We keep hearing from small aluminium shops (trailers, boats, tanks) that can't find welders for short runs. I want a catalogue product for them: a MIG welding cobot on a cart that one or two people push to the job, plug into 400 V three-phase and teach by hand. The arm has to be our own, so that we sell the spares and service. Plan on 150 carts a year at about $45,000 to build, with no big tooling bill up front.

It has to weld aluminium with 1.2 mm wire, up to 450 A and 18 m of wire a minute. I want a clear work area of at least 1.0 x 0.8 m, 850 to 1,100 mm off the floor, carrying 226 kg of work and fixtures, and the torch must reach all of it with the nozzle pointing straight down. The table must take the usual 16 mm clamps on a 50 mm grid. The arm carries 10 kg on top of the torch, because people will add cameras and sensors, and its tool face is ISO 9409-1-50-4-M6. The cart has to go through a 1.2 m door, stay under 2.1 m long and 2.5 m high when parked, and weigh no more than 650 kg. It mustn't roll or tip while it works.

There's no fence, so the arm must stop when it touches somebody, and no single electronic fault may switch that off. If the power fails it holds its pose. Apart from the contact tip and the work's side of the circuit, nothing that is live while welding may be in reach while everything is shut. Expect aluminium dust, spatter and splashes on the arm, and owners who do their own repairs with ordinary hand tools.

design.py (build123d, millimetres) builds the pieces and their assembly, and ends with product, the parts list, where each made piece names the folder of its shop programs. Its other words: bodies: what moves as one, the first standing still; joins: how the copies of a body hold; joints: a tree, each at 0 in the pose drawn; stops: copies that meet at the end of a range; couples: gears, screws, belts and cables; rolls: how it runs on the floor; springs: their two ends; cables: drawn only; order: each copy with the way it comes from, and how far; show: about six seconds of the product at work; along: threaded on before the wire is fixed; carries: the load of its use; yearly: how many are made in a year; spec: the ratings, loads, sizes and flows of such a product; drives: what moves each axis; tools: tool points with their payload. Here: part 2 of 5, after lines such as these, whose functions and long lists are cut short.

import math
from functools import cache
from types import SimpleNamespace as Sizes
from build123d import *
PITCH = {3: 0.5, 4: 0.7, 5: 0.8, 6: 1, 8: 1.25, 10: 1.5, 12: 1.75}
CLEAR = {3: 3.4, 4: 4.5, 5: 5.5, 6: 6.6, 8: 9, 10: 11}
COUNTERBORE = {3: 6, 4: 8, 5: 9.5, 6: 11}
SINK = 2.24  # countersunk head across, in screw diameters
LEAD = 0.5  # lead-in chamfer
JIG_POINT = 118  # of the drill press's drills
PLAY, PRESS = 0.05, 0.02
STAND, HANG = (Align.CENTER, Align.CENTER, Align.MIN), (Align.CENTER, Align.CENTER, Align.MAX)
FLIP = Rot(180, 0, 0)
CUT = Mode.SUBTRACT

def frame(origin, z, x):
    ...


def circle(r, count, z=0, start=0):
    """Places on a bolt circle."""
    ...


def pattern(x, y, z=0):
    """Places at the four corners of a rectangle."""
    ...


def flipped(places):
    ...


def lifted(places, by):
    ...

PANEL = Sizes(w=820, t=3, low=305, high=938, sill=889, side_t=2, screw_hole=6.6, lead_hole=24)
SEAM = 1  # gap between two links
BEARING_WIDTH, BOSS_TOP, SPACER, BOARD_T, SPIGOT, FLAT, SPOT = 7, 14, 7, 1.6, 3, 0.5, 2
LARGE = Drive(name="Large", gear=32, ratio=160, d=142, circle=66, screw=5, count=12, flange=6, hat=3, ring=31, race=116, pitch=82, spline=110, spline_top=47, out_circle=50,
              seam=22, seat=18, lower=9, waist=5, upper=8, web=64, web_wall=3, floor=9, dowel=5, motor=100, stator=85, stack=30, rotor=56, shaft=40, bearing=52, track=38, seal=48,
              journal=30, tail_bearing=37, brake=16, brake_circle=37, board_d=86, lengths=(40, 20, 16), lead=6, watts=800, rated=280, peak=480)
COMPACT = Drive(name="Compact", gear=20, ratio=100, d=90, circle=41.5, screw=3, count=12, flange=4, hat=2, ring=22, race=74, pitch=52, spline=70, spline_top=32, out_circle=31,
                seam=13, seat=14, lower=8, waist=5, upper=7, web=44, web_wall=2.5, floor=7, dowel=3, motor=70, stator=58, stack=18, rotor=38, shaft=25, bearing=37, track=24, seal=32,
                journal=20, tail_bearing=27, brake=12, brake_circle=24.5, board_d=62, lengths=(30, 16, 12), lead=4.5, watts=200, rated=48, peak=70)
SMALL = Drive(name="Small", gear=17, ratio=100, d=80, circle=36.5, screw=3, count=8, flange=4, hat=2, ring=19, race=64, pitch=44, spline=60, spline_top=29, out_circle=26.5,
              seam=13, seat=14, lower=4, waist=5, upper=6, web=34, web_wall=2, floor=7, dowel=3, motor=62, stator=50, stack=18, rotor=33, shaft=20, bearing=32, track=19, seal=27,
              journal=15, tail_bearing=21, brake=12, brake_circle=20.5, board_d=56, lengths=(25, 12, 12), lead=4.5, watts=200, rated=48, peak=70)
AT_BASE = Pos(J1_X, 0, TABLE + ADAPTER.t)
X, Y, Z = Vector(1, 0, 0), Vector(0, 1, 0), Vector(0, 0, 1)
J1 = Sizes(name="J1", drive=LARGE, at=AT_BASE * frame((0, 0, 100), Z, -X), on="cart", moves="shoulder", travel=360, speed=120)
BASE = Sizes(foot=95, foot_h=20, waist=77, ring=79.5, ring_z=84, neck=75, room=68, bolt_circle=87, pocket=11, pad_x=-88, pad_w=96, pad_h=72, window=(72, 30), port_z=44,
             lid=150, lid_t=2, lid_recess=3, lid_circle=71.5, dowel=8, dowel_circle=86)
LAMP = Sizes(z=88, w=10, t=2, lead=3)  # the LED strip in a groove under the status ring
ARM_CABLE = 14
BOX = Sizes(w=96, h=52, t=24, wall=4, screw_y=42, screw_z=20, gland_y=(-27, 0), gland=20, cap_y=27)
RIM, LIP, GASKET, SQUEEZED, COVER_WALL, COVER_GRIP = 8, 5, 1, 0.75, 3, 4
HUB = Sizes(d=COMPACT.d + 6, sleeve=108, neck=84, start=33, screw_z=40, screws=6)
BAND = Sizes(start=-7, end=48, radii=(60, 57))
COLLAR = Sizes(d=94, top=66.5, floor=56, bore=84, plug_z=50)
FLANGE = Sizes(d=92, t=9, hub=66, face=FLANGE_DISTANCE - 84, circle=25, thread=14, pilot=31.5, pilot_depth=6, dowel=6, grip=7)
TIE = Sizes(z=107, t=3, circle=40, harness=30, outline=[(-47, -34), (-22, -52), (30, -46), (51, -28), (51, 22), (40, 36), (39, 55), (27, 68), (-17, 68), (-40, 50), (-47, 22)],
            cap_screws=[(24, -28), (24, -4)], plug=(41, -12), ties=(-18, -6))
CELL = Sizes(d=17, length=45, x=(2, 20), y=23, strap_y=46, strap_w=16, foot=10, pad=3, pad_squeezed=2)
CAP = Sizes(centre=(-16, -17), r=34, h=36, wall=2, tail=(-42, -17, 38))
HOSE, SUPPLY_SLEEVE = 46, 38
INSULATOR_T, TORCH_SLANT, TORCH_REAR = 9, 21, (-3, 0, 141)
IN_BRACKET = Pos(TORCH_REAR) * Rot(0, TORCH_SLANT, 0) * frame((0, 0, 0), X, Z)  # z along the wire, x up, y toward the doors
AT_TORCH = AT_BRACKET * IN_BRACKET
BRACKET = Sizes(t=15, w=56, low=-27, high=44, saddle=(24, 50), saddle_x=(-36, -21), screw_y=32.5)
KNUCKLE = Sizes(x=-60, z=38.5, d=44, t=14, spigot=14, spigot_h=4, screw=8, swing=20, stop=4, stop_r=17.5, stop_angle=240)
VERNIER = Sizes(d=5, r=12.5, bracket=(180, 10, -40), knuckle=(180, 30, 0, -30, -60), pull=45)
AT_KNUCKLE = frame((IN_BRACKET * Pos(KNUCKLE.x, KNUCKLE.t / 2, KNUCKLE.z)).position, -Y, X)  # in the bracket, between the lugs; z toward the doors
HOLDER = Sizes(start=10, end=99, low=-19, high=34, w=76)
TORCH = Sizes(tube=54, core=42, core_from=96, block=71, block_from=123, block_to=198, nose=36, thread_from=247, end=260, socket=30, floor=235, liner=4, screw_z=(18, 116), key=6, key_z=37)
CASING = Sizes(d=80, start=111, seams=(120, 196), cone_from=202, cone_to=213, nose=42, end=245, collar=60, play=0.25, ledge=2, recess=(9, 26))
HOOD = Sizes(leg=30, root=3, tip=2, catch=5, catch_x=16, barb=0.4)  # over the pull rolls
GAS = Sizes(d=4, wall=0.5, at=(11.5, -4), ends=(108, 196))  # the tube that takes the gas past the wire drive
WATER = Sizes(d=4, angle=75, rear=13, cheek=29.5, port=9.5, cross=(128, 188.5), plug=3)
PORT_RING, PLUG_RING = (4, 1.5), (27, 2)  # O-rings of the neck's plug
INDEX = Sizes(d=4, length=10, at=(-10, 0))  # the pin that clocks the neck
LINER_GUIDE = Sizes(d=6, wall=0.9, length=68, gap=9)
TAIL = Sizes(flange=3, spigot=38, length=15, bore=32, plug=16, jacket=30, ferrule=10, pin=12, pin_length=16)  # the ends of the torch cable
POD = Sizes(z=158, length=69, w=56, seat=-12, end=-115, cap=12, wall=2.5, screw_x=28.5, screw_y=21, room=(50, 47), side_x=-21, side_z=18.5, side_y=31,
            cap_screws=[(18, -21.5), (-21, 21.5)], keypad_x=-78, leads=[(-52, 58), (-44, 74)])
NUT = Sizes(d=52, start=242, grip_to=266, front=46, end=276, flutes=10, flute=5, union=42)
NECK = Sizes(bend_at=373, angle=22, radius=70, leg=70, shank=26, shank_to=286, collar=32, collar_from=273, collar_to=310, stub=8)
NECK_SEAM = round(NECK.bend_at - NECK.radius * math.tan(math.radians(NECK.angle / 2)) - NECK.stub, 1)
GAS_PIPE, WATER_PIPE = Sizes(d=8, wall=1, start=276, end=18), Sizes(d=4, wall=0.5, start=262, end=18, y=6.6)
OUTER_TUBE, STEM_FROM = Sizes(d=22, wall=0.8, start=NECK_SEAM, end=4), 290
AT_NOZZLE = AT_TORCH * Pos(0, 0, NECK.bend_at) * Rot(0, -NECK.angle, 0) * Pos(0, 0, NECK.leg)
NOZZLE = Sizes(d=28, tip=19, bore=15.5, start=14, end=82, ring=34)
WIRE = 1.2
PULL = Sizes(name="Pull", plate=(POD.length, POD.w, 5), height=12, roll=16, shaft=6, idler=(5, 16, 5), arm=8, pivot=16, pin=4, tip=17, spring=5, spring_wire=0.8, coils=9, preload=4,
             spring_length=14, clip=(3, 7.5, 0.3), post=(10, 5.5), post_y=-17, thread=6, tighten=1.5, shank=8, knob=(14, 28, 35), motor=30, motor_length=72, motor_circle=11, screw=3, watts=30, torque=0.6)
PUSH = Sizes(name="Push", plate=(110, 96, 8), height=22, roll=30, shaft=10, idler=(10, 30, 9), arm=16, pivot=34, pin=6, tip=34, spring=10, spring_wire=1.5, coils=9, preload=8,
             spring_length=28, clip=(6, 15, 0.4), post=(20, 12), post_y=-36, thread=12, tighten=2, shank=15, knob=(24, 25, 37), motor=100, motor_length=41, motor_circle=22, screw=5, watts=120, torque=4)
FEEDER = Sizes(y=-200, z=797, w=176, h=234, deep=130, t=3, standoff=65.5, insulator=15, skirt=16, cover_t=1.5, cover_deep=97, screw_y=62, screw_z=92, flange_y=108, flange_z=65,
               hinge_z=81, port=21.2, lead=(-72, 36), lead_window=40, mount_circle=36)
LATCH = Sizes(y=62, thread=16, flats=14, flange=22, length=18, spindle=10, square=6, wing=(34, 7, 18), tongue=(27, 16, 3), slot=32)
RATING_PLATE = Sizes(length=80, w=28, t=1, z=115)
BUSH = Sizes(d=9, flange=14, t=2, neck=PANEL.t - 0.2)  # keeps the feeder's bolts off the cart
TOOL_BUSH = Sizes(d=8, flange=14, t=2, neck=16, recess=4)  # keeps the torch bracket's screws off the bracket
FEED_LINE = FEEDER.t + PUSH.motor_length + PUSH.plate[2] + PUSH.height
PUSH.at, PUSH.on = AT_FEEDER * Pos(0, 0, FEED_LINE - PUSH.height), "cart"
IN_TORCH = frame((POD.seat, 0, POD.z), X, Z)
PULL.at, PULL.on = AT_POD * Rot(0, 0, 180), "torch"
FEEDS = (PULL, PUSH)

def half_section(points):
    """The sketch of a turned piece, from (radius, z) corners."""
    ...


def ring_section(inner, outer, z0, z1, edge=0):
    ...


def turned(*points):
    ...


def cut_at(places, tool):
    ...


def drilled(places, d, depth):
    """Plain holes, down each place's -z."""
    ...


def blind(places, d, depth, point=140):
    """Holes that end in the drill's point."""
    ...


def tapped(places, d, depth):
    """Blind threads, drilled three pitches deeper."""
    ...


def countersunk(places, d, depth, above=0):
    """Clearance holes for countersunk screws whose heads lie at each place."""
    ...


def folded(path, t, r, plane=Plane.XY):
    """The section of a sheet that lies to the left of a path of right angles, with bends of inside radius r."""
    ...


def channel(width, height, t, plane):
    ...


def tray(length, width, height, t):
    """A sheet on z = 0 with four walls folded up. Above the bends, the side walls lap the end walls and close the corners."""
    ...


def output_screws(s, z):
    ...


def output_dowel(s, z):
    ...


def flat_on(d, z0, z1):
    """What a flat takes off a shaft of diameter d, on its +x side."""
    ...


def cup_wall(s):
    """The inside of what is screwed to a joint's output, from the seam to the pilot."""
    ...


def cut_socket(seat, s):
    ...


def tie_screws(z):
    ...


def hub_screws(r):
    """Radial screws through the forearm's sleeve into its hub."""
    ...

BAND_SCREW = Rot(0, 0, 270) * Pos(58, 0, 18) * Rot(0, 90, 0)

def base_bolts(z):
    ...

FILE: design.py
def base_dowels(z):
    return circle(BASE.dowel_circle, 2, z, 90)


def lid_screws(z):
    return flipped(circle(BASE.lid_circle, 4, z))


BASE_SEAT = AT_BASE.inverse() * J1.at
LAMP_LEAD = Rot(0, 0, 150) * Pos(BASE.neck, 0, LAMP.z + 7) * Rot(0, 45, 0)  # a slanted hole from the groove into the base, between two of the joint's screws
ON_PAD = frame((BASE.pad_x, 0, BASE.port_z), -X, -Y)  # y up


def base_flare():
    top = BASE_SEAT.position.Z + LARGE.seam - SEAM / 2
    with BuildSketch(Plane.XZ) as sketch:
        with BuildLine():
            Polyline((BASE.waist, BASE.ring_z), (BASE.neck, BASE.ring_z), (BASE.neck, top), (0, top), (0, 0), (BASE.foot, 0), (BASE.foot, BASE.foot_h))
            ThreePointArc((BASE.foot, BASE.foot_h), (BASE.waist + 4, 48), (BASE.waist, BASE.ring_z))
        make_face()
    return sketch.sketch


def base_pad():
    """The pad for the connector box, drafted from the middle plane."""
    with BuildSketch(Plane.YZ.offset(BASE.pad_x)) as sketch:
        Polygon((0, BASE.pad_h + 1), (BASE.pad_w / 2, BASE.pad_h), (BASE.pad_w / 2, 15), (0, 14), (-BASE.pad_w / 2, 15), (-BASE.pad_w / 2, BASE.pad_h), align=None)
    return sketch.sketch


def base_room():
    top = BASE_SEAT.position.Z - LARGE.seat
    return [(0, 0), (BASE.room - 2, 0), (BASE.room - 2, 14), (BASE.room + 2, 26), (BASE.room + 2, top, 8), (0, top)]


def make_base():
    with BuildPart() as base:
        revolve(base_flare())
        extrude(base_pad(), 40, dir=X)
        revolve(half_section(base_room()), mode=CUT)
        with Locations(ON_PAD * Pos(0, 8, 0)):
            Box(2 * BASE.pad_w, 2 * (BASE.port_z + 8), 20, align=STAND, mode=CUT)
        with BuildSketch(Plane(ON_PAD)):
            RectangleRounded(*BASE.window, 9)
        extrude(amount=-32, mode=CUT)
        tapped([ON_PAD * p for p in pattern(BOX.screw_y, BOX.screw_z)], 4, 10)
        cut_socket(BASE_SEAT, LARGE)
        drilled(base_bolts(BASE.ring_z), 2 * BASE.pocket, BASE.ring_z - BASE.foot_h + 1)
        drilled(base_bolts(BASE.foot_h), CLEAR[8], BASE.foot_h)
        blind(flipped(base_dowels(0)), BASE.dowel + PLAY, 10)
        drilled([FLIP], BASE.lid + 8, BASE.lid_recess)
        tapped(lid_screws(BASE.lid_recess), 3, 8)
        revolve(half_section(ring_section(2 * (BASE.neck - LAMP.t), 2 * BASE.ring, LAMP.z, LAMP.z + LAMP.w)), mode=CUT)
        drilled([LAMP_LEAD], LAMP.lead, 24)
    return base.part


def make_status_lamp():
    bore = 2 * (BASE.neck - LAMP.t)
    with BuildPart() as strip:
        revolve(half_section(ring_section(bore + 0.05, bore + 1, LAMP.z + 1, LAMP.z + LAMP.w - 1)))
        with Locations(*circle(bore / 2 + 0.9, 24, LAMP.z + LAMP.w / 2, 7.5)):
            Box(1.2, 3.5, 2.8)
    return strip.part


def make_base_lid():
    with BuildPart() as lid:
        Cylinder(BASE.lid / 2 + 3.5, BASE.lid_t, align=STAND)
        countersunk(lid_screws(0), 3, BASE.lid_recess)
    return lid.part


def make_lid_gasket():
    with BuildPart() as gasket:
        with BuildSketch():
            Circle(BASE.lid / 2 + 3.5)
            Circle(BASE.room - 2, mode=CUT)
        extrude(amount=GASKET)
        drilled(lid_screws(0), CLEAR[3], GASKET)
    return gasket.part


def make_box_gasket():
    with BuildPart() as gasket:
        with BuildSketch():
            RectangleRounded(BOX.w, BOX.h, 4)
            RectangleRounded(*BASE.window, 9, mode=CUT)
        extrude(amount=GASKET)
        drilled(pattern(BOX.screw_y, BOX.screw_z, GASKET), CLEAR[4], GASKET)
    return gasket.part


def make_connector_box():
    with BuildPart() as box:
        with BuildSketch():
            RectangleRounded(BOX.w, BOX.h, 4)
        extrude(amount=BOX.t)
        with BuildSketch():
            RectangleRounded(BASE.window[0] + 4, BASE.window[1], 7)
        extrude(amount=BOX.t - 2 * BOX.wall, mode=CUT)
        drilled([Pos(y, 0, BOX.t) for y in BOX.gland_y], BOX.gland, BOX.t)
        drilled([Pos(BOX.cap_y, 0, BOX.t)], 10, BOX.t)
        drilled(pattern(BOX.screw_y, BOX.screw_z, BOX.t), CLEAR[4], BOX.t)
        drilled(pattern(BOX.screw_y, BOX.screw_z, BOX.t), COUNTERBORE[4], 7)
    return box.part


def make_gland():
    with BuildPart() as gland:
        revolve(half_section([(ARM_CABLE / 2, -8), (10, -8), (10, 0), (11, 0), (11, 20, 3), (ARM_CABLE / 2, 20)]))
        for z in (0, 7):
            with BuildSketch(Plane.XY.offset(z)):
                RegularPolygon(12.5, 6, major_radius=False, rotation=30)
                Circle(10, mode=CUT)
            extrude(amount=4 + z / 2)
    return gland.part


def make_service_cap():
    with BuildPart() as cap:
        with BuildSketch():
            RectangleRounded(20, 30, 4)
        extrude(amount=8)
        Cylinder(5, 7, align=HANG)
    return cap.part


def base_ring_section():
    top = BASE_SEAT.position.Z + LARGE.seam - SEAM / 2
    return [(BASE.neck + 0.15, BASE.ring_z), (BASE.waist, BASE.ring_z), (BASE.ring, top - 14), (BASE.ring, top, LEAD), (BASE.neck + 0.15, top)]


def make_base_ring():
    """The status ring, lit from inside."""
    return turned(*base_ring_section())


def forearm_band_section():
    bore = HUB.sleeve / 2 + 0.4
    return [(bore, BAND.start), (BAND.radii[0], BAND.start, LEAD), (BAND.radii[1], BAND.end, LEAD), (bore, BAND.end)]


def make_forearm_band():
    with BuildPart() as band:
        revolve(half_section(forearm_band_section()))
        countersunk([BAND_SCREW], 3, 6, 1)
    return band.part


def forearm_hub_section():
    s, r = COMPACT, (HUB.d - PLAY) / 2
    return [(s.sensor / 2 + 2, HUB.start, LEAD), *cup_wall(s)[-2:], (s.web / 2, s.back, LEAD), (r, s.back, 1), (r, HUB.start, LEAD)]


def make_forearm_hub():
    s = COMPACT
    with BuildPart() as hub:
        revolve(half_section(forearm_hub_section()))
        drilled(output_screws(s, s.back), CLEAR[s.screw], s.floor)
        drilled(output_dowel(s, s.back), s.dowel + PLAY, s.floor)
        drilled(hub_screws(HUB.d / 2), 5, 16)
    return hub.part


def wrist_collar_section():
    s, r = SMALL, COLLAR.d / 2
    return [*cup_wall(s), (s.web / 2, COLLAR.floor, LEAD), (COLLAR.bore / 2, COLLAR.floor), (COLLAR.bore / 2, COLLAR.top), (r, COLLAR.top, 1), (r, s.seam + SEAM / 2, LEAD)]


COLLAR_PLUG = Rot(0, 0, 90) * Pos(COLLAR.d / 2 - 0.5, 0, COLLAR.plug_z) * Rot(0, 90, 0)


def make_wrist_collar():
    s = SMALL
    with BuildPart() as collar:
        revolve(half_section(wrist_collar_section()))
        drilled(output_screws(s, COLLAR.floor), CLEAR[s.screw], COLLAR.floor - s.face)
        drilled(output_dowel(s, COLLAR.floor), s.dowel + PLAY, COLLAR.floor - s.face)
        tapped([COLLAR_PLUG], 5, 10)
        cut_at([COLLAR_PLUG], turned((0, 0.5), (SINK * 2.5 + 0.5, 0.5), (0, -SINK * 2.5)))
    return collar.part


def flange_screws(z):
    return circle(FLANGE.circle, 4, z, 45)


def flange_dowel(z):
    return circle(FLANGE.circle, 1, z)


def tool_flange_section():
    f, pilot = FLANGE, (SMALL.web - PLAY) / 2
    return [(0, COLLAR.floor - SPIGOT), (pilot, COLLAR.floor - SPIGOT, LEAD), (pilot, COLLAR.floor), (f.hub / 2, COLLAR.floor, LEAD), (f.hub / 2, f.face - f.t), (f.d / 2, f.face - f.t, LEAD),
            (f.d / 2, f.face, 1), (f.pilot / 2, f.face, LEAD), (f.pilot / 2, f.face - f.pilot_depth), (0, f.face - f.pilot_depth)]


def make_tool_flange():
    f, high = FLANGE, FLANGE.face - COLLAR.floor
    with BuildPart() as flange:
        revolve(half_section(tool_flange_section()))
        drilled(output_screws(SMALL, f.face), CLEAR[3], high)
        drilled(output_screws(SMALL, f.face), COUNTERBORE[3], high - f.grip)
        tapped(flange_screws(f.face), 6, f.thread)
        drilled(flange_dowel(f.face), f.dowel, high)
        blind(flipped(output_dowel(SMALL, COLLAR.floor)), SMALL.dowel, 6)
    return flange.part


# Behind the upper arm's lower cover, built on the tie plate's face
STRAP_SCREWS = [(CELL.x[0] - CELL.d / 2 - 6.5, CELL.strap_y), (CELL.x[1] + CELL.d / 2 + 6.5, CELL.strap_y)]
STRAP_HEIGHT = CELL.d + CELL.pad_squeezed
TIE_SLOTS = [(TIE.plug[0] + side * 6, y) for y in TIE.ties for side in (-1, 1)]


def make_tie_plate():
    with BuildPart() as plate:
        with BuildSketch() as sketch:
            Polygon(*TIE.outline, align=None)
            fillet(sketch.vertices(), 5)
            Circle(TIE.harness / 2, mode=CUT)
            with Locations(*TIE_SLOTS):
                Rectangle(3, 4, mode=CUT)
        extrude(amount=-TIE.t)
        drilled(tie_screws(0), CLEAR[4], TIE.t)
        drilled([Pos(x, y) for x, y in TIE.cap_screws + STRAP_SCREWS], 3, TIE.t)
    return plate.part


def make_inner_cap():
    left, right, end = CAP.tail
    with BuildPart() as cap:
        for inset, mode in ((0, Mode.ADD), (CAP.wall, CUT)):
            with BuildPart(mode=mode) as dome:
                with BuildSketch():
                    with Locations(CAP.centre):
                        Circle(CAP.r - inset)
                    with Locations((left + inset, CAP.centre[1])):
                        Rectangle(right - left - 2 * inset, end - CAP.centre[1] + 12, align=Align.MIN)
                extrude(amount=CAP.h - inset)
                fillet(dome.edges().group_by(Axis.Z)[-1], 8 - inset)
        split(bisect_by=Plane((0, end, 0), z_dir=-Y))
        with BuildSketch():
            for x, y in TIE.cap_screws:
                with Locations((x - 6, y)):
                    SlotCenterToCenter(12, 9)
            with Locations(CAP.centre):
                Circle(CAP.r - 1, mode=CUT)
        extrude(amount=3)
        drilled([Pos(x, y, 3) for x, y in TIE.cap_screws], CLEAR[3], 3)
    return cap.part


def make_cell():
    return turned((0, 0), (3, 0), (3, 1), (CELL.d / 2, 1, LEAD), (CELL.d / 2, CELL.length, LEAD), (0, CELL.length))


def make_cell_strap():
    left, right = CELL.x[0] - CELL.d / 2, CELL.x[1] + CELL.d / 2
    path = [(left - CELL.foot - 1, 0), (left, 0), (left, STRAP_HEIGHT), (right, STRAP_HEIGHT), (right, 0), (right + CELL.foot + 1, 0)]
    with BuildPart() as strap:
        extrude(folded(path, 1, 1, Plane.XZ.offset(-CELL.strap_y)), CELL.strap_w / 2, both=True)
        drilled([Pos(x, y, 1) for x, y in STRAP_SCREWS], CLEAR[3], 1)
    return strap.part


def make_cell_pad():
    """Foam under the strap, which presses the cells down"""
    with BuildPart() as pad:
        Box(CELL.x[1] - CELL.x[0] + CELL.d - 3, CELL.strap_w, CELL.pad, align=HANG)
    return pad.part


def make_cell_plug():
    with BuildPart() as plug:
        Box(10, 24, 8, align=STAND)
    return plug.part


def make_cable_tie():
    with BuildPart() as tie:
        with BuildSketch(Plane.XZ):
            with Locations((0, (8 - TIE.t) / 2)):
                RectangleRounded(12, 10 + TIE.t, 1)
                Rectangle(10, 8 + TIE.t, mode=CUT)
            with Locations((0, 10.5)):
                Rectangle(4, 3)
        extrude(amount=1.25, both=True)
    return tie.part


# ---------------------------------------------------------------- torch
def insulator_section():
    f, pilot = FLANGE, (FLANGE.pilot - PLAY) / 2
    return [(0, -4), (pilot, -4, LEAD), (pilot, 0), (f.d / 2, 0, LEAD), (f.d / 2, INSULATOR_T, 1), (0, INSULATOR_T)]


def bracket_dowels(z):
    return circle(15, 2, z, 90)


def make_insulating_disc():
    """No metal crosses it: each side has dowels of its own, in blind holes, and the screws lie in bushes."""
    with BuildPart() as disc:
        revolve(half_section(insulator_section()))
        drilled(flange_screws(INSULATOR_T), TOOL_BUSH.d + 0.2, INSULATOR_T)
        blind(flipped(flange_dowel(0)) + bracket_dowels(INSULATOR_T), FLANGE.dowel + PLAY, 5)
    return disc.part


ON_BRACKET = frame((BRACKET.t, 0, 0), X, Z)
TORCH_KEY = frame((-TORCH.tube / 2, 0, TORCH.key_z), X, Z)  # a dowel in the knuckle's seat clocks the torch and stops it sliding


def holder_screws(x):
    return [frame((x, side * BRACKET.screw_y, sum(BRACKET.saddle) / 2), X, Z) for side in (-1, 1)]


IN_KNUCKLE = IN_BRACKET.inverse() * AT_KNUCKLE


def round_pivot(r, angles, z):
    return [Rot(0, 0, angle) * Pos(r, 0, z) for angle in angles]


def stop_pin(z):
    return round_pivot(KNUCKLE.stop_r, [KNUCKLE.stop_angle], z)[0]


def bracket_lug():
    b, k, centre = BRACKET, KNUCKLE, AT_KNUCKLE.position
    with BuildSketch() as lug:
        Circle(k.d / 2)
        with Locations((-centre.X, 0)):
            Rectangle(b.t, centre.Z - b.low, align=(Align.MIN, Align.MAX))
        fillet(lug.vertices().filter_by(lambda v: abs(math.hypot(v.X, v.Y) - k.d / 2) < 0.01 and v.Y < -1), 5.5)
    return lug.sketch


def make_torch_bracket():
    """The plate on the flange, with the near lug of the knuckle."""
    b, k = BRACKET, KNUCKLE
    with BuildPart() as bracket:
        with Locations((0, 0, b.low)):
            Box(b.t, b.w, b.high - b.low, align=(Align.MIN, Align.CENTER, Align.MIN))
        extrude(AT_KNUCKLE * bracket_lug(), k.t, dir=-Y)
        add(AT_KNUCKLE * turned((0, 0), ((k.spigot - PLAY) / 2, 0), ((k.spigot - PLAY) / 2, -k.spigot_h, LEAD), (0, -k.spigot_h)))
        drilled([AT_KNUCKLE * Pos(0, 0, k.t)], k.screw, k.t + k.spigot_h)
        drilled([AT_KNUCKLE * p for p in round_pivot(VERNIER.r, VERNIER.bracket, k.t)], VERNIER.d, k.t)
        blind([AT_KNUCKLE * stop_pin(0) * FLIP], k.stop, 9)
        drilled([ON_BRACKET * p for p in flange_screws(0)], TOOL_BUSH.d + 0.2, b.t)
        drilled([ON_BRACKET * p for p in flange_screws(0)], TOOL_BUSH.flange + 1, TOOL_BUSH.recess)
        drilled([ON_BRACKET * p for p in bracket_dowels(0)], FLANGE.dowel, b.t)
    return bracket.part


def stop_groove():
    """The stop pin meets its ends."""
    k, slack = KNUCKLE, 0.2
    reach = k.swing - math.degrees(slack / 2 / k.stop_r)
    with BuildSketch() as groove:
        with BuildLine(mode=Mode.PRIVATE) as track:
            CenterArc((0, 0), k.stop_r, k.stop_angle - reach, 2 * reach)
        SlotArc(track.edge(), k.stop + slack)
    return groove.sketch

def make_torch_knuckle():
    """The torch's seat, on the far lug."""
    b, k = BRACKET, KNUCKLE
    (z0, z1), (x0, x1) = b.saddle, b.saddle_x
    with BuildPart() as knuckle:
        with BuildSketch(Plane.XZ) as lug:
            Polygon((k.x, z0), (x0, z0), (x0, z1), (k.x, z1), align=None)
            with Locations((k.x, k.z)):
                Circle(k.d / 2)
            fillet(lug.vertices().filter_by_position(Axis.X, k.x + 1, x0 - 1), 4.5)
        extrude(amount=k.t / 2, both=True)
        with Locations((x0, 0, z0)):
            Box(x1 - x0, HOLDER.w, z1 - z0, align=(Align.MIN, Align.CENTER, Align.MIN))
        drilled([Pos(0, 0, z1)], TORCH.tube, z1 - z0)
        drilled(holder_screws(x1), 5, x1 - x0)
        blind(lifted([TORCH_KEY], 1), TORCH.key, 10, JIG_POINT)
        drilled([IN_KNUCKLE], CLEAR[k.screw], k.t)
        drilled([IN_KNUCKLE], k.spigot, k.spigot_h + 0.5)
        drilled([IN_KNUCKLE * p for p in round_pivot(VERNIER.r, VERNIER.knuckle, 0)], VERNIER.d, k.t)
        extrude(IN_KNUCKLE * stop_groove(), k.spigot_h + 0.5, dir=-Y, mode=CUT)
    return knuckle.part


def make_lock_pin():
    """Its button draws in the balls at its tip; they are not drawn"""
    r, length = (VERNIER.d - 0.03) / 2, 2 * KNUCKLE.t + 4
    return turned((0, -length), (r, -length, LEAD), (r, 0), (4.5, 0), (4.5, 4), (3.5, 6), (3.5, 14), (5.5, 16), (5.5, 19, LEAD), (2, 19), (2, 23, LEAD), (0, 23))


def make_torch_holder():
    h = HOLDER
    with BuildPart() as holder:
        with BuildSketch(Plane.XY.offset(h.start)) as sketch:
            with Locations(((h.low + h.high) / 2, 0)):
                Rectangle(h.high - h.low, h.w)
            chamfer(sketch.vertices().group_by(Axis.X)[-1], 1.5)
            Circle(TORCH.tube / 2, mode=CUT)
            Rectangle(h.w, TORCH.tube, align=(Align.MAX, Align.CENTER), mode=CUT)
        extrude(amount=h.end - h.start)
        drilled(holder_screws(h.high), CLEAR[5], h.high - h.low)
    return holder.part


TORCH_THREAD = 1.5


def pod_screws(y):
    return [frame((POD.side_x, side * y, POD.z + z), Y * side, X) for side in (-1, 1) for z in (-POD.side_z, POD.side_z)]


def lead_holes():
    return [frame((-TORCH.tube / 2 - 1, 0, z), -X, Z) for _, z in POD.leads]


def radial(angle, r, z):
    return Rot(0, 0, angle) * Pos(r, 0, z) * Rot(0, 90, 0)


def sleeve_screws(r, z):
    return [radial(20 + 120 * k, r, z) for k in range(3)]


def water_ports(r, z):
    """The cold side, then the warm one."""
    return [Rot(0, 0, side * WATER.angle) * Pos(r, 0, z) for side in (-1, 1)]


def water_ways():
    """The drillings of the torch's body, as (places, depth): at the cable, at the neck, beside the rolls from both ends, and across."""
    w, t, past = WATER, TORCH, WATER.d / 2
    cheeks = flipped(water_ports(w.cheek, t.block_from)) + water_ports(w.cheek, t.block_to)
    across = lambda z: [radial(side * w.angle, t.block / 2, z) for side in (-1, 1)]
    return [(flipped(water_ports(w.rear, t.core_from)), w.cross[0] - t.core_from + past), (water_ports(w.port, t.floor), t.floor - w.cross[1] + past),
            (cheeks, (t.block_to - t.block_from) / 2 + 1), (across(w.cross[0]), t.block / 2 - w.rear + past), (across(w.cross[1]), t.block / 2 - w.port + past)]


WATER_PLUGS = [p * Pos(0, 0, -WATER.plug - 0.2 * (k > 0)) for k, (places, _) in enumerate(water_ways()[2:]) for p in places]
COLD_END, POWER_END = flipped(water_ports(WATER.rear, TORCH.core_from))
HOSE_ENDS, POWER_THREAD = [COLD_END, Pos(*GAS.at, TORCH.core_from) * FLIP], 10
HOOD_CATCHES = [frame((HOOD.catch_x, side * TORCH.block / 2, POD.z), Y * side, X) for side in (-1, 1)]
PRESSURE_HOLE = frame((POD.seat + PULL.arm / 2, -CASING.d / 2, POD.z - PULL.tip), -Y, X)


def torch_body_section():
    t, bore, nose = TORCH, LINER_GUIDE.d / 2 + PLAY / 2, TORCH.nose / 2
    return [(bore, t.core_from), ((t.core - PLAY) / 2, t.core_from, LEAD), ((t.core - PLAY) / 2, t.block_from), (t.block / 2, t.block_from, LEAD), (t.block / 2, t.block_to, LEAD), (nose, t.block_to),
            (nose, t.thread_from - 4), (nose - 1.2, t.thread_from - 4), (nose - 1.2, t.thread_from), (nose, t.thread_from), (nose, t.end, 1), (t.socket / 2, t.end, 1), (t.socket / 2, t.floor), (bore, t.floor)]


def make_torch_body():
    """It carries the weld current, the water and the gas round the pull rolls. It is brass, like all that the water wets but the copper pipes, and silver plated where the neck's plug bears"""
    t = TORCH
    with BuildPart() as body:
        revolve(half_section(torch_body_section()))
        with Locations((POD.seat, 0, t.block_from)):
            Box(t.block, t.block, t.block_to - t.block_from, align=(Align.MAX, Align.CENTER, Align.MIN), mode=CUT)
        with BuildSketch(Plane(IN_TORCH)):
            RectangleRounded(*POD.room, 5.5)
        extrude(amount=t.block, mode=CUT)
        with Locations(PRESSURE_HOLE):
            Box(PULL.shank + 1, PULL.shank + 1, 22, align=HANG, mode=CUT)
        tapped([IN_TORCH * p for p in flipped(pattern(POD.screw_x, POD.screw_y))], 3, 8)
        tapped(sleeve_screws(t.core / 2, t.screw_z[1]), 4, 7.5)
        drilled(HOOD_CATCHES, HOOD.catch, t.block / 2)
        for places, depth in water_ways():
            blind(places, WATER.d, depth, JIG_POINT)
        drilled([Pos(*GAS.at, t.floor)], GAS.d + 2 * PLAY, t.floor - t.core_from)
        tapped(HOSE_ENDS, 6, 8)
        cut_at([POWER_END], turned((0, 0), (POWER_THREAD / 2, 0), (POWER_THREAD / 2, -10), (4.5, -10), (4.5, -13), (0, -14.6)))
        blind([Pos(*INDEX.at, t.floor)], INDEX.d, INDEX.length / 2 + 0.5, JIG_POINT)
    return body.part


def make_hose_end(thread, flats, bore):
    """A screwed nipple, and the sleeve in which its hose is crimped."""
    with BuildPart() as end:
        revolve(half_section([(bore / 2, -0.8 * thread), (thread / 2, -0.8 * thread, LEAD), (thread / 2, 0), (flats / 2 - 0.5, 0), (flats / 2 - 0.5, 6), (flats / 2 + 0.5, 6),
                              (flats / 2 + 0.5, 20, LEAD), (bore / 2, 20)]))
        with BuildSketch():
            RegularPolygon(flats / 2, 6, major_radius=False)
            Circle(bore / 2, mode=CUT)
        extrude(amount=5)
    return end.part


def torch_sleeve_section():
    return ring_section(TORCH.core, TORCH.tube, HOLDER.start, TORCH.block_from, LEAD)


def make_torch_sleeve():
    """The shank by which the torch is held."""
    with BuildPart() as sleeve:
        revolve(half_section(torch_sleeve_section()))
        drilled(lead_holes(), 6, 9)
        blind([TORCH_KEY * FLIP], TORCH.key + PLAY, 4, JIG_POINT)
        countersunk([p for z in TORCH.screw_z for p in sleeve_screws(TORCH.tube / 2 - 0.5, z)], 4, 8, 1)
    return sleeve.part


def make_casing_cap():
    """It covers the sleeve's screws, and lies between the holder and the body."""
    c, bore, lap = CASING, TORCH.tube / 2 + CASING.play, TORCH.block / 2
    return turned((bore, HOLDER.end + 0.1), (c.collar / 2, HOLDER.end + 0.1, 1), (c.collar / 2, c.start), (c.d / 2, c.start, 3), (c.d / 2, c.seams[0], 0.4), (lap, c.seams[0]),
                  (lap, TORCH.block_from - 0.1, LEAD), (bore, TORCH.block_from - 0.1))


def hood_window(play):
    """All that lies over the rolls and the ledge round them."""
    with BuildSketch(Plane(IN_TORCH).offset(-POD.seat)) as window:
        RectangleRounded(*(side + 2 * (CASING.ledge + play) for side in POD.room), 7.5 + play)
    return extrude(window.sketch, CASING.d, mode=Mode.PRIVATE)


def make_torch_casing():
    c, t, r = CASING, TORCH, CASING.d / 2
    bore, nose, seam = t.block / 2 + c.play, t.nose / 2 + c.play, c.seams[1]
    with BuildPart() as recesses:
        revolve(half_section(ring_section(c.d - 1.2, c.d + 2, t.block_from, t.block_to)))
        with BuildSketch(Plane.XZ):
            with Locations((POD.side_x + 2, POD.z)):
                RectangleRounded(*c.recess, 2)
        extrude(amount=c.d, both=True, mode=Mode.INTERSECT)
    with BuildPart() as cheeks:
        revolve(half_section(ring_section(0, c.d - 2, t.block_from, t.block_to + c.play)))
        split(bisect_by=Plane((POD.seat - c.play, 0, 0), z_dir=-X))
        Box(c.d, POD.w + 2 * c.play, 2 * t.end, mode=CUT)
    with BuildPart() as casing:
        revolve(half_section([(bore, c.seams[0]), (r, c.seams[0], 0.4), (r, seam - 0.4), (r - 0.5, seam), (r, seam + 0.4), (r, c.cone_from - 3), (r - 3, c.cone_from), (c.nose / 2 + 2, c.cone_to),
                              (c.nose / 2, c.cone_to), (c.nose / 2, c.end, LEAD), (nose, c.end), (nose, t.block_to + c.play), (bore, t.block_to + c.play)]))
        add(cheeks.part)
        with BuildSketch(Plane(IN_TORCH)):
            RectangleRounded(POD.length + 2 * c.play, POD.w + 2 * c.play, 4.5)
        extrude(amount=-r, mode=CUT)
        add([hood_window(c.play), recesses.part], mode=CUT)
        drilled([frame((r, 0, POD.z + POD.room[0] / 2 + c.ledge), X, Z)], 8, 1.5)  # for a nail under the hood's edge
        drilled(pod_screws(r), 7, r - POD.side_y)
        drilled(pod_screws(POD.side_y), CLEAR[3], 4)
        drilled([PRESSURE_HOLE], PULL.shank + 2 * c.play, 8)
    return casing.part


def make_roll_hood():
    """It snaps into the body, and comes off to thread the wire, clear the rolls or change one"""
    wall, r, end, top = POD.room[1] / 2 - 0.2, HOOD.catch / 2 - 0.1, HOOD.catch_x - 3.5, 30
    with BuildPart() as hood:
        revolve(half_section(ring_section(TORCH.block + 0.1, CASING.d, TORCH.block_from, TORCH.block_to)))
        add(hood_window(0), mode=Mode.INTERSECT)
        with BuildSketch(Plane.XY.offset(POD.z)):
            Polygon((end, wall), (end, wall - HOOD.tip), (top, wall - HOOD.root), (top, wall), align=None)
            mirror(about=Plane.XZ)
        extrude(amount=HOOD.leg / 2, both=True)
        with Locations(*lifted(HOOD_CATCHES, wall - TORCH.block / 2)):
            Cone(r, r - HOOD.barb - 0.2, HOOD.barb + 0.2, align=STAND)
    return hood.part


def make_gas_tube():
    return turned(*ring_section(GAS.d - 2 * GAS.wall, GAS.d, *GAS.ends))


def make_liner_guide():
    """It carries the liner up to the rolls."""
    g = LINER_GUIDE
    return turned(*ring_section(g.d - 2 * g.wall, g.d, g.gap, g.gap + g.length))


# The ends of the torch cable: z runs into the cable, from the face on which the end is seated
RIBS = [(TAIL.flange + z, TAIL.flange + z + 2) for z in (2, 6)]


def ribbed_spigot(flange):
    r, end = TAIL.spigot / 2, TAIL.flange + TAIL.length
    grooves = [point for z0, z1 in RIBS for point in ((r, z0), (r - 0.8, z0), (r - 0.8, z1), (r, z1))]
    return [(flange / 2, 0, LEAD), (flange / 2, TAIL.flange, LEAD), (r, TAIL.flange), *grooves, (r, end, 1.5)]


def cable_tail_section():
    """Power cable, hoses, conduit and leads pass through it, each to its own fitting on the body."""
    bore, plug = TAIL.bore / 2, (TORCH.core - PLAY) / 2
    return [(bore, -TAIL.plug, 1), (plug, -TAIL.plug, LEAD), (plug, 0), *ribbed_spigot(HOSE + 6), (bore, TAIL.flange + TAIL.length, 1)]


AT_TAIL = Pos(0, 0, HOLDER.start) * FLIP


def tail_screws():
    return [AT_TAIL.inverse() * p for p in sleeve_screws(TORCH.core / 2, TORCH.screw_z[0])]


def make_cable_tail():
    with BuildPart() as tail:
        revolve(half_section(cable_tail_section()))
        drilled(tail_screws(), 4, 7)
    return tail.part


PIN_GROOVE = (-7.7, -2.3)


def conduit_plug_section():
    bore, pin, (z0, z1) = TORCH.liner / 2 + 0.1, (TAIL.pin - PLAY) / 2, PIN_GROOVE
    return [(bore, 0.3 - TAIL.pin_length), (pin, 0.3 - TAIL.pin_length, 1), (pin, z0), (pin - 1, z0), (pin - 1, z1), (pin, z1), (pin, 0), *ribbed_spigot(HOSE - 2), (bore, TAIL.flange + TAIL.length)]


def make_conduit_plug():
    return turned(*conduit_plug_section())


def make_jacket_end():
    return turned(*ring_section(TAIL.spigot - 0.4, HOSE, TAIL.flange, TAIL.flange + TAIL.jacket))


def make_ferrule():
    """Drawn as crimped."""
    return turned(*ring_section(HOSE - 0.8, HOSE + 2, TAIL.flange, TAIL.flange + TAIL.ferrule, 0.3))


KEY = Sizes(side=13, pitch=15.5, high=2.5, lead=-17.5)
ON_KEYPAD = frame((0, -POD.w / 2, POD.keypad_x - POD.seat), -Y, X)


def make_pod():
    """The case of the pull motor, built like the wire drive: z up from the drive's plate."""
    top, bottom = -PULL.plate[2], POD.end - POD.seat
    here = IN_TORCH.inverse()
    with BuildPart() as pod:
        with BuildSketch(Plane.XY.offset(top)):
            RectangleRounded(POD.length, POD.w, 4.5)
            RectangleRounded(POD.length - 2 * POD.wall, POD.w - 2 * POD.wall, 2, mode=CUT)
        extrude(amount=bottom - top)
        with Locations(*pattern(POD.side_z, POD.w / 2 - 5.5, top)):
            Box(7, 9, 9, align=HANG)
        with Locations(*[(x, y * 1.05, bottom) for x, y in POD.cap_screws]):
            Box(7, 9, 12, align=STAND)
        drilled([here * p for p in pod_screws(POD.w / 2)], 2.3, 8)
        drilled(flipped([Pos(x, y, bottom) for x, y in POD.cap_screws]), 2.3, 12)
        drilled([frame((-POD.length / 2, 0, x - POD.seat), -X, Z) for x, _ in POD.leads], 6, POD.wall + 1)
        vents = [(-22, -96), (21, -94), (-13, -99), (11, -99), (0, -94)]
        drilled([frame((x, -POD.w / 2, z), -Y, X) for x, z in vents], 4, POD.wall)
        drilled([ON_KEYPAD * Pos(KEY.lead, 0, 0)], 6, POD.wall)
    return pod.part


def make_pod_cap():
    with BuildPart() as cap:
        with BuildSketch():
            RectangleRounded(POD.length, POD.w, 4.5)
        extrude(amount=-POD.cap)
        chamfer(cap.edges().group_by(Axis.Z)[0], 1)
        with BuildSketch():
            RectangleRounded(POD.length - 2 * POD.wall, POD.w - 2 * POD.wall, 2)
            with Locations(*[(x, y * 1.05) for x, y in POD.cap_screws]):
                Rectangle(10, 13, mode=CUT)
        extrude(amount=POD.wall - POD.cap, mode=CUT)
        screws = flipped([Pos(x, y, -POD.cap) for x, y in POD.cap_screws])
        drilled(screws, CLEAR[3], POD.cap)
        drilled(screws, 6.5, POD.cap - 2.5)
    return cap.part


def make_keypad():
    with BuildPart() as keypad:
        with BuildSketch():
            for turn in (0, 90):
                RectangleRounded(2 * KEY.pitch + KEY.side + 1, KEY.side + 1, 2, rotation=turn)
        extrude(amount=0.6)
        with BuildSketch():
            with PolarLocations(KEY.pitch, 4):
                RectangleRounded(KEY.side, KEY.side, 2)
        extrude(amount=KEY.high)
        chamfer(keypad.edges().group_by(Axis.Z)[-1], 0.6)
    return keypad.part


PLUG_COLLAR = (TORCH.end + 0.5, TORCH.end + 4.5)  # the nut bears here, and presses the plug's face onto the socket's floor
PLUG_GROOVE = (TORCH.floor + 4.5, TORCH.floor + 7.2)
RING_SEAT = (PORT_RING[0] + 2 * PORT_RING[1] + 0.4, 1.15)
GAS_SLOT = (4, 2.5)
WATER_WAY = WATER_PIPE.d - 2 * WATER_PIPE.wall


def water_pipes(z):
    """The cold one, then the warm one."""
    return [Pos(0, side * WATER_PIPE.y, z) for side in (-1, 1)]


def neck_sleeve_section():
    """The neck's plug, with the gas pipe's socket"""
    t, plug, groove, collar = TORCH, (TORCH.socket - PLAY) / 2, PLUG_RING[0] / 2, TORCH.nose / 2 - 1.25
    bore, socket = GAS_PIPE.d / 2 - GAS_PIPE.wall, GAS_PIPE.d / 2 + PLAY
    return [(bore, t.floor), (plug, t.floor, LEAD), (plug, PLUG_GROOVE[0]), (groove, PLUG_GROOVE[0]), (groove, PLUG_GROOVE[1]), (plug, PLUG_GROOVE[1]), (plug, PLUG_COLLAR[0]),
            (collar, PLUG_COLLAR[0], 0.3), (collar, PLUG_COLLAR[1], 0.3), (NECK.shank / 2, PLUG_COLLAR[1]), (NECK.shank / 2, NECK.shank_to, LEAD), (socket, NECK.shank_to),
            (socket, GAS_PIPE.start), (bore, GAS_PIPE.start)]


def plug_ways():
    """From each port in the plug's face, slanting inward to the floor of its pipe's socket, as (place, depth)."""
    ways = [(port.position, port.position - socket.position) for port, socket in zip(water_ports(WATER.port, TORCH.floor), water_pipes(WATER_PIPE.start))]
    return [(Plane(start, z_dir=back).location, back.length + 0.5) for start, back in ways]


def make_neck_sleeve():
    with BuildPart() as sleeve:
        revolve(half_section(neck_sleeve_section()))
        drilled(flipped(water_ports(WATER.port, TORCH.floor)), *RING_SEAT)
        drilled(water_pipes(NECK.shank_to), WATER_PIPE.d + 2 * PLAY, NECK.shank_to - WATER_PIPE.start)
        for place, depth in plug_ways():
            blind([place], WATER_WAY, depth, JIG_POINT)
        blind([Pos(*INDEX.at, TORCH.floor) * FLIP], INDEX.d + PRESS, INDEX.length / 2 + 0.5)
        with BuildSketch(Plane.XY.offset(TORCH.floor)):
            SlotCenterPoint(Vector(GAS.at) / 2, GAS.at, GAS_SLOT[0])
        extrude(amount=GAS_SLOT[1], mode=CUT)
    return sleeve.part


NUT_WEB = PLUG_COLLAR[1] + 3.5


def union_nut_section():
    """It presses the plug's face onto the body, metal on metal"""
    r, outer, web, start = TORCH.nose / 2, NUT.union / 2 + PRESS, NECK.shank / 2 + 0.25, CASING.end + 0.5
    return [(r, start, LEAD), (outer, start), (outer, NUT_WEB, LEAD), (web, NUT_WEB), (web, PLUG_COLLAR[1]), (r, PLUG_COLLAR[1])]


def make_union_nut():
    return turned(*union_nut_section())


def neck_nut_section():
    """The laminate grip, pressed onto the union nut's knurl. It reaches over the casing's nose and the neck's collar, so that no live metal is in reach."""
    r, skirt, front = NUT.union / 2, CASING.nose / 2 + 0.3, NECK.collar / 2 + 0.25
    return [(skirt, NUT.start), (NUT.d / 2, NUT.start, 1), (NUT.d / 2, NUT.grip_to, 1), (NUT.front / 2, NUT.grip_to), (NUT.front / 2, NUT.end, 2.5), (front, NUT.end, LEAD), (front, NUT_WEB),
            (r, NUT_WEB), (r, CASING.end + 1), (skirt, CASING.end + 0.5)]


def nut_flutes(z):
    return circle(NUT.d / 2 + 0.5, NUT.flutes, z)


def make_neck_nut():
    with BuildPart() as nut:
        revolve(half_section(neck_nut_section()))
        drilled(nut_flutes(NUT.grip_to), NUT.flute, NUT.grip_to - NUT.start)
    return nut.part


def neck_collar_section():
    """It parts the outer tube from the live plug. Its bore is short and wide enough to pass the bend of the bare pipes."""
    r, start, plug, tube = NECK.collar / 2, NECK.collar_from, NECK.shank / 2 + PLAY, OUTER_TUBE.d / 2 + PLAY
    return [(plug + 1.5, start), (r, start, LEAD), (r, NECK.collar_to, 2), (tube, NECK.collar_to, LEAD), (tube, NECK.shank_to), (plug, NECK.shank_to), (plug, start + 3)]


def make_neck_collar():
    return turned(*neck_collar_section())


def make_neck_tube(tube):
    end = (AT_TORCH.inverse() * AT_NOZZLE * Pos(0, 0, tube.end)).position
    with BuildPart() as neck:
        with BuildLine():
            FilletPolyline((0, 0, tube.start), (0, 0, NECK.bend_at), end, radius=NECK.radius)
        with BuildSketch(Plane.XY.offset(tube.start)):
            Circle(tube.d / 2)
            Circle(tube.d / 2 - tube.wall, mode=CUT)
        sweep()
    return neck.part


def make_neck_stem():
    return turned(*ring_section(OUTER_TUBE.d - 2 * OUTER_TUBE.wall, OUTER_TUBE.d, STEM_FROM, NECK_SEAM))


TIP_SEAT, TIP_THREAD = 48, 8
NOZZLE_THREAD, FINE = 25, 1
# The water crosses from pipe to pipe in a groove round the tip holder, which a soldered jacket shuts. A mica sleeve parts them from the nozzle's seat
JACKET = Sizes(d=20, lap=18, holder_from=12, start=19, end=31, groove=(22, 28), root=9.6)
SLEEVING = Sizes(bore=JACKET.d + 2 * PLAY, d=21.5, start=OUTER_TUBE.end + 1)


def tip_holder_section():
    """It holds the contact tip and lets the gas out into the nozzle"""
    j, socket, core = JACKET, GAS_PIPE.d / 2 + PLAY, (TIP_THREAD - PITCH[TIP_THREAD]) / 2
    return [(socket, j.holder_from), (j.d / 2, j.holder_from, 0.3), (j.d / 2, j.start), (j.lap / 2, j.start), (j.lap / 2, j.groove[0]), (j.root / 2, j.groove[0]), (j.root / 2, j.groove[1]),
            (j.lap / 2, j.groove[1]), (j.lap / 2, j.end, 0.3), (7, j.end), (7, TIP_SEAT, 1), (TIP_THREAD / 2, TIP_SEAT), (TIP_THREAD / 2, TIP_SEAT - 11), (core, TIP_SEAT - 11),
            (core, GAS_PIPE.end), (socket, GAS_PIPE.end)]


def gas_holes():
    return [p * Rot(0, 90, 0) for p in circle(7, 4, 34.5)]


def make_tip_holder():
    sockets = flipped(water_pipes(JACKET.holder_from))
    with BuildPart() as holder:
        revolve(half_section(tip_holder_section()))
        drilled(sockets, WATER_PIPE.d + 2 * PLAY, WATER_PIPE.end - JACKET.holder_from)
        drilled(sockets, WATER_WAY, JACKET.groove[0] - JACKET.holder_from)
        drilled(gas_holes(), 2.5, 5)
    return holder.part


def neck_jacket_section():
    return ring_section(JACKET.lap + 2 * PLAY, JACKET.d, JACKET.start, JACKET.end)


def make_neck_jacket():
    return turned(*neck_jacket_section())


def make_neck_sleeving():
    return turned(*ring_section(SLEEVING.bore, SLEEVING.d, SLEEVING.start, JACKET.end))


def nozzle_seat_section():
    """On the outer tube, and dead like it."""
    r, start, tube, lap = NOZZLE_THREAD / 2, NOZZLE.start, OUTER_TUBE.d / 2 + PLAY, SLEEVING.d / 2 + PLAY
    return [(tube, -4, LEAD), (NOZZLE.ring / 2, -4, 1.5), (NOZZLE.ring / 2, start, 1.5), (r - 0.8, start), (r - 0.8, start + 2.7), (r, start + 2.7), (r, start + 12, LEAD),
            (lap, start + 12), (lap, OUTER_TUBE.end), (tube, OUTER_TUBE.end)]


def make_nozzle_seat():
    return turned(*nozzle_seat_section())


def nozzle_section():
    n, r = NOZZLE, NOZZLE_THREAD / 2
    return [(r, n.start, LEAD), (n.d / 2, n.start), (n.d / 2, n.start + 16), (n.tip / 2, n.end, LEAD), (n.bore / 2, n.end), (n.bore / 2, n.end - 8), (r - 1, n.start + 20), (r - 1, n.start + 16), (r, n.start + 16)]


def make_nozzle():
    return turned(*nozzle_section())


def make_contact_tip():
    return turned((0.7, -9), (4, -9, 0.6), (4, 0), (5, 0), (5, 20), (2.5, 30), (0.7, 30))


# ---------------------------------------------------------------- wire drives, one in the torch and one in the feeder
for w in FEEDS:
    w.roll_y = w.roll / 2 - 0.4
    w.idler_y = -0.4 - w.idler[1] / 2
    w.tip_y = -w.spring / 2
    w.pocket = w.spring / 2.5
    w.screw_y = w.tip_y + w.pocket - w.spring_length - w.clip[2]  # the end of the pressure screw's thread, where its pin begins
    w.shoulder = w.screw_y - w.post_y + w.post[1] + w.tighten
    w.relief = round(1.8 * PITCH[w.thread])
    w.pin_thread = w.pin - 1
    w.motor_screws = [Pos(side * w.motor_circle, w.roll_y) for side in (-1, 1)]
    w.pressure_screw, w.arm_pocket, w.post_face = (frame((w.tip, y, w.arm / 2), -Y, X) for y in (w.screw_y, w.tip_y, w.post_y - w.post[1]))
    w.set_screw = frame((w.roll * 0.4, 0, w.arm / 2 + 0.5), X, Z)
    w.shaft_top = w.height + w.idler[2] / 2
ARM_LIFT = 0.3


def make_drive_plate(w):
    length, width, t = w.plate
    with BuildPart() as plate:
        with BuildSketch():
            RectangleRounded(length, width, 4.5)
        extrude(amount=-t)
        with Locations((w.tip, w.post_y - w.post[1] / 2)):
            Box(*w.post, w.arm + 1, align=STAND)
        drilled([Pos(0, w.roll_y)], w.shaft + 6, t)
        countersunk(w.motor_screws, w.screw, t)
        drilled([Pos(-w.pivot, w.idler_y)], w.pin_thread, t)
        drilled([w.post_face], w.thread, w.post[1])
        if w is PULL:
            drilled(pattern(POD.screw_x, POD.screw_y), CLEAR[3], t)
    return plate.part


def make_idler_arm(w):
    r = w.idler[0] * 0.9
    with BuildPart() as arm:
        with BuildSketch(Plane.XY.offset(ARM_LIFT)) as sketch:
            y = w.idler_y
            Polygon((-w.pivot - r, y - r), (r, y - r), (w.tip - w.spring, w.tip_y), (w.tip + w.spring * 0.9, w.tip_y), (w.tip + w.spring * 0.9, w.tip_y + w.spring), (w.tip - w.spring * 0.7, w.tip_y + w.spring),
                    (r * 0.6, y + r), (-w.pivot - r, y + r), align=None)
            fillet(sketch.vertices().group_by(Axis.X)[0], r * 0.8)
            fillet([sketch.vertices().sort_by_distance((x, v, 0))[0] for x, v in ((w.tip - w.spring, w.tip_y), (r * 0.6, y + r))], 3.5)
        extrude(amount=w.arm)
        seat = w.height - w.idler[2] / 2
        with Locations((0, w.idler_y, ARM_LIFT)):
            Cylinder(w.idler[0] * 0.8, seat - ARM_LIFT, align=STAND)
        drilled([Pos(0, w.idler_y, seat)], w.idler[0], seat)
        drilled([Pos(-w.pivot, w.idler_y, seat)], w.pin, seat)
        drilled([w.arm_pocket], w.spring + 0.5, w.pocket)
    return arm.part


def make_pivot_screw(w):
    top = w.arm + ARM_LIFT + 0.1
    r = w.pin / 2 - 0.02
    return turned((0, 0.5 - w.plate[2]), (w.pin_thread / 2, 0.5 - w.plate[2], 0.3), (w.pin_thread / 2, 0), (r, 0), (r, top), (w.pin * 0.85, top), (w.pin * 0.85, top + 3, 0.4), (0, top + 3))


def make_spring(w):
    return turned(*ring_section(w.spring - 2 * w.spring_wire, w.spring, 0, w.spring_length))


def pressure_screw_section(w):
    """Plastic, since the rolls are live. It sets the rolls' pressure; a push-on clip on its pin seats the spring and keeps the screw in."""
    r, pin, root, (knob, start, end) = w.thread / 2, w.clip[0] / 2, w.thread / 2 - 0.7 * PITCH[w.thread], w.knob
    return [(0, -w.pocket), (pin, -w.pocket, 0.3), (pin, 0), (r, 0, LEAD), (r, w.shoulder - w.relief), (root, w.shoulder - w.relief), (root, w.shoulder), (w.shank / 2, w.shoulder),
            (w.shank / 2, start), (knob / 2, start), (knob / 2, end), (0, end)]


def make_pressure_screw(w):
    return turned(*pressure_screw_section(w))


def make_spring_clip(w):
    return turned(*ring_section(w.clip[0] - PRESS, w.clip[1], -w.clip[2], 0))


def drive_roll_section(w):
    z0, hub = w.height - w.idler[2] / 2, w.roll * 0.4
    return [(w.shaft / 2, 1, 0.3), (hub, 1, 0.3), (hub, z0), (w.roll / 2, z0, 0.3), (w.roll / 2, w.shaft_top, 0.3), (w.shaft / 2, w.shaft_top, 0.3)]


def make_drive_roll(w):
    """With a U groove for 1.2 mm aluminium wire."""
    with BuildPart() as roll:
        revolve(half_section(drive_roll_section(w)))
        with BuildSketch(Plane.XZ):
            with Locations((w.roll_y + 1, w.height)):
                SlotCenterToCenter(2, WIRE)
        revolve(mode=CUT)
        drilled([w.set_screw], 3, w.roll * 0.4)
    return roll.part


def feed_motor_mounts(z):
    return flipped([Pos(0, PUSH.roll_y) * p for p in circle(FEEDER.mount_circle, 3, z, 30)])


def make_feed_motor(w):
    top = -w.plate[2]
    with BuildPart() as motor:
        revolve(half_section([(0, top - w.motor_length), (w.motor / 2, top - w.motor_length, 1), (w.motor / 2, top, 1), (w.shaft / 2 + 2.95, top), (w.shaft / 2 + 2.95, top + 2),
                              (w.shaft / 2 + 0.02, top + 2), (w.shaft / 2 + 0.02, top - 15), (0, top - 15)]))
        drilled([Pos(0, -w.roll_y, top) * p for p in w.motor_screws], w.screw, 11)
        if w is PUSH:
            drilled([Pos(0, -w.roll_y) * p for p in feed_motor_mounts(top - w.motor_length)], 5, 12)
    return motor.part


def make_feed_shaft(w):
    with BuildPart() as shaft:
        revolve(half_section(ring_section(0, w.shaft - PRESS, -w.plate[2] - 15, w.shaft_top)))
        add(flat_on(w.shaft, 0, w.shaft_top), mode=CUT)
    return shaft.part


# ---------------------------------------------------------------- feeder
def feeder_bolts(z):
    return pattern(FEEDER.screw_z, FEEDER.screw_y, z)


def hat_screws(z):
    return pattern(FEEDER.flange_z, FEEDER.flange_y, z)


def make_feeder_bracket():
    f, t = FEEDER, PANEL.t
    edge, half, high = f.flange_y + 16, f.w / 2, f.standoff - t
    with BuildPart() as hat:
        extrude(folded([(-edge, 0), (-half, 0), (-half, high), (half, high), (half, 0), (edge, 0)], t, t, Plane.YZ), f.h / 2 + 3, both=True)
        drilled(hat_screws(t), CLEAR[6], t)
        drilled(feeder_bolts(f.standoff), BUSH.d + 0.3, t)
        drilled([Pos(*f.lead, f.standoff)], f.lead_window, t)
        drilled([frame((x, side * (half + t), 30), Y * side, X) for x in (-90, 90) for side in (-1, 1)], 5, 2 * t)
    return hat.part


def make_insulating_bush(b):
    bore = 3.1
    return turned((bore, -b.t), (b.flange / 2, -b.t), (b.flange / 2, 0), (b.d / 2, 0), (b.d / 2, b.neck), (bore, b.neck))


def feeder_ways(z, depth, lead=FEEDER.lead_window):
    """Bolt holes, room for the motor's screw heads, and the way of its lead."""
    drilled(feeder_bolts(z), CLEAR[6], depth)
    drilled(flipped(feed_motor_mounts(z)), 12, depth)
    drilled([Pos(*FEEDER.lead, z)], lead, depth)


def make_feeder_insulator():
    f = FEEDER
    with BuildPart() as plate:
        with BuildSketch():
            with Locations((-f.skirt / 2, 0)):
                RectangleRounded(f.h + f.skirt, f.w, 6)
        extrude(amount=f.insulator)
        feeder_ways(f.insulator, f.insulator, 16)  # keeps the lead off the steel edges
    return plate.part


def make_feeder_cover():
    f = FEEDER
    with BuildPart() as cover:
        extrude(channel(f.w + 2 * f.cover_t + 0.6, f.cover_deep, f.cover_t, Plane.YZ), f.h / 2 - 3, both=True)
        feeder_ways(f.cover_t, f.cover_t)
    return cover.part


HINGES = [Pos(side * FEEDER.hinge_z, -FEEDER.w / 2 - 4, FEEDER.deep + FEEDER.t + 4) for side in (-1, 1)]
LEAF = Sizes(length=36, t=5, reach=24, screw=17, screw_x=11, knuckle=9)
PORTS = [frame((side * FEEDER.h / 2, 0, FEED_LINE), X * side, Z) for side in (-1, 1)]
ON_LATCH = Pos(0, LATCH.y, FEEDER.deep + FEEDER.t)
ON_FEEDER_SIDE = frame((0, -FEEDER.w / 2, RATING_PLATE.z), -Y, X)


def leaf_screws(on_door, out):
    return [frame((x, LEAF.screw, out - 4), Z, X) if on_door else frame((x, 4 - out, -LEAF.screw), -Y, X) for x in (-LEAF.screw_x, LEAF.screw_x)]


def make_feeder_housing():
    f = FEEDER
    with BuildPart() as housing:
        tray(f.h, f.w, f.deep, f.t)
        drilled(feeder_bolts(f.t), CLEAR[6], f.t)
        drilled(feed_motor_mounts(0), CLEAR[5], f.t)
        drilled([Pos(*f.lead, f.t)], f.lead_window, f.t)
        drilled(PORTS, f.port, f.t)
        with Locations(ON_LATCH * Pos(0, f.w / 2 - LATCH.y, -LATCH.length - LATCH.tongue[2] / 2 - 0.2)):
            Box(LATCH.slot, 3 * f.t, LATCH.tongue[2] + 0.6, mode=CUT)
        drilled([h * p for h in HINGES for p in leaf_screws(False, 0)], 2.3, f.t)
    return housing.part


def make_feeder_door():
    f = FEEDER
    with BuildPart() as door:
        with BuildSketch(Plane.XY.offset(f.deep)):
            RectangleRounded(f.h, f.w, 6)
        extrude(amount=f.t)
        drilled([h * p for h in HINGES for p in leaf_screws(True, 0)], 2.3, f.t)
        extrude(ON_LATCH * latch_flats(0.3), -f.t, mode=CUT)
    return door.part

def latch_flats(play):
    with BuildSketch() as sketch:
        Circle((LATCH.thread + play) / 2)
        Rectangle(LATCH.flats + play, LATCH.flange, mode=Mode.INTERSECT)
    return sketch.sketch


def make_latch_housing():
    n = LATCH
    with BuildPart() as housing:
        extrude(latch_flats(0), -n.length)
        revolve(half_section([(0, 0), (n.flange / 2, 0), (n.flange / 2, 4, 1.5), (0, 4)]))
        drilled([Pos(0, 0, 4)], n.spindle + 2 * PLAY, n.length + 4)
    return housing.part


def make_latch_knob():
    n, top = LATCH, 4.1
    with BuildPart() as knob:
        revolve(half_section([(0, -n.length - 0.1), (n.spindle / 2, -n.length - 0.1), (n.spindle / 2, top), (8, top), (8, top + 6, 2), (0, top + 6)]))
        with BuildSketch(Plane.XZ):
            with Locations((0, top + 2 + n.wing[2] / 2)):
                RectangleRounded(n.wing[0], n.wing[2], 6)
        extrude(amount=n.wing[1] / 2, both=True)
        with Locations((0, 0, -n.length - 0.1)):
            Box(n.square, n.square, n.tongue[2] - 0.3, align=HANG)
        drilled([Pos(0, 0, -n.length - n.tongue[2] + 0.2) * FLIP], 4, 10)
    return knob.part


def make_latch_tongue():
    n, (reach, w, t) = LATCH, LATCH.tongue
    with BuildPart() as tongue:
        with BuildSketch(Plane.XY.offset(-n.length - 0.1)):
            Circle(reach)
            Rectangle(w, reach, align=(Align.CENTER, Align.MIN), mode=Mode.INTERSECT)
            Circle(w / 2)
            Rectangle(n.square + 0.1, n.square + 0.1, mode=CUT)
        extrude(amount=-t)
    return tongue.part


def make_rating_plate():
    with BuildPart() as plate:
        with BuildSketch():
            RectangleRounded(RATING_PLATE.length, RATING_PLATE.w, 2)
        extrude(amount=RATING_PLATE.t)
    return plate.part


def make_hinge_leaf(on_door):
    n = LEAF
    knuckle = lambda d, length: Rot(0, 90, 0) * turned(*ring_section(0, d, -length / 2, length / 2))
    with BuildPart() as leaf:
        with Locations((0, n.reach / 2 + 2.5, n.t / 2 - 4) if on_door else (0, 4 - n.t / 2, -n.reach / 2 - 2.5)):
            Box(n.length, *((n.reach - 5, n.t) if on_door else (n.t, n.reach - 5)))
        if on_door:
            with Locations((0, 3, n.t / 2 - 3.5)):
                Box(13.8, 6, n.t - 1)
            add(knuckle(n.knuckle, 13.8))
            add(knuckle(4, n.length), mode=CUT)
        else:
            with Locations((0, 3.5 - n.t / 2, -3)):
                Box(n.length, n.t - 1, 6)
            add(knuckle(n.knuckle, n.length))
            add(knuckle(n.knuckle + 1, 14), mode=CUT)
            add(knuckle(4, n.length))
        drilled(leaf_screws(on_door, n.t), CLEAR[3], n.t)
    return leaf.part


PORT_THREAD, GUIDE_TUBE = 20, Sizes(d=6, wall=1.5, start=-6, end=-92)
INLET, OUTLET, INLET_FLATS = (58, 32), (30, 10), 44
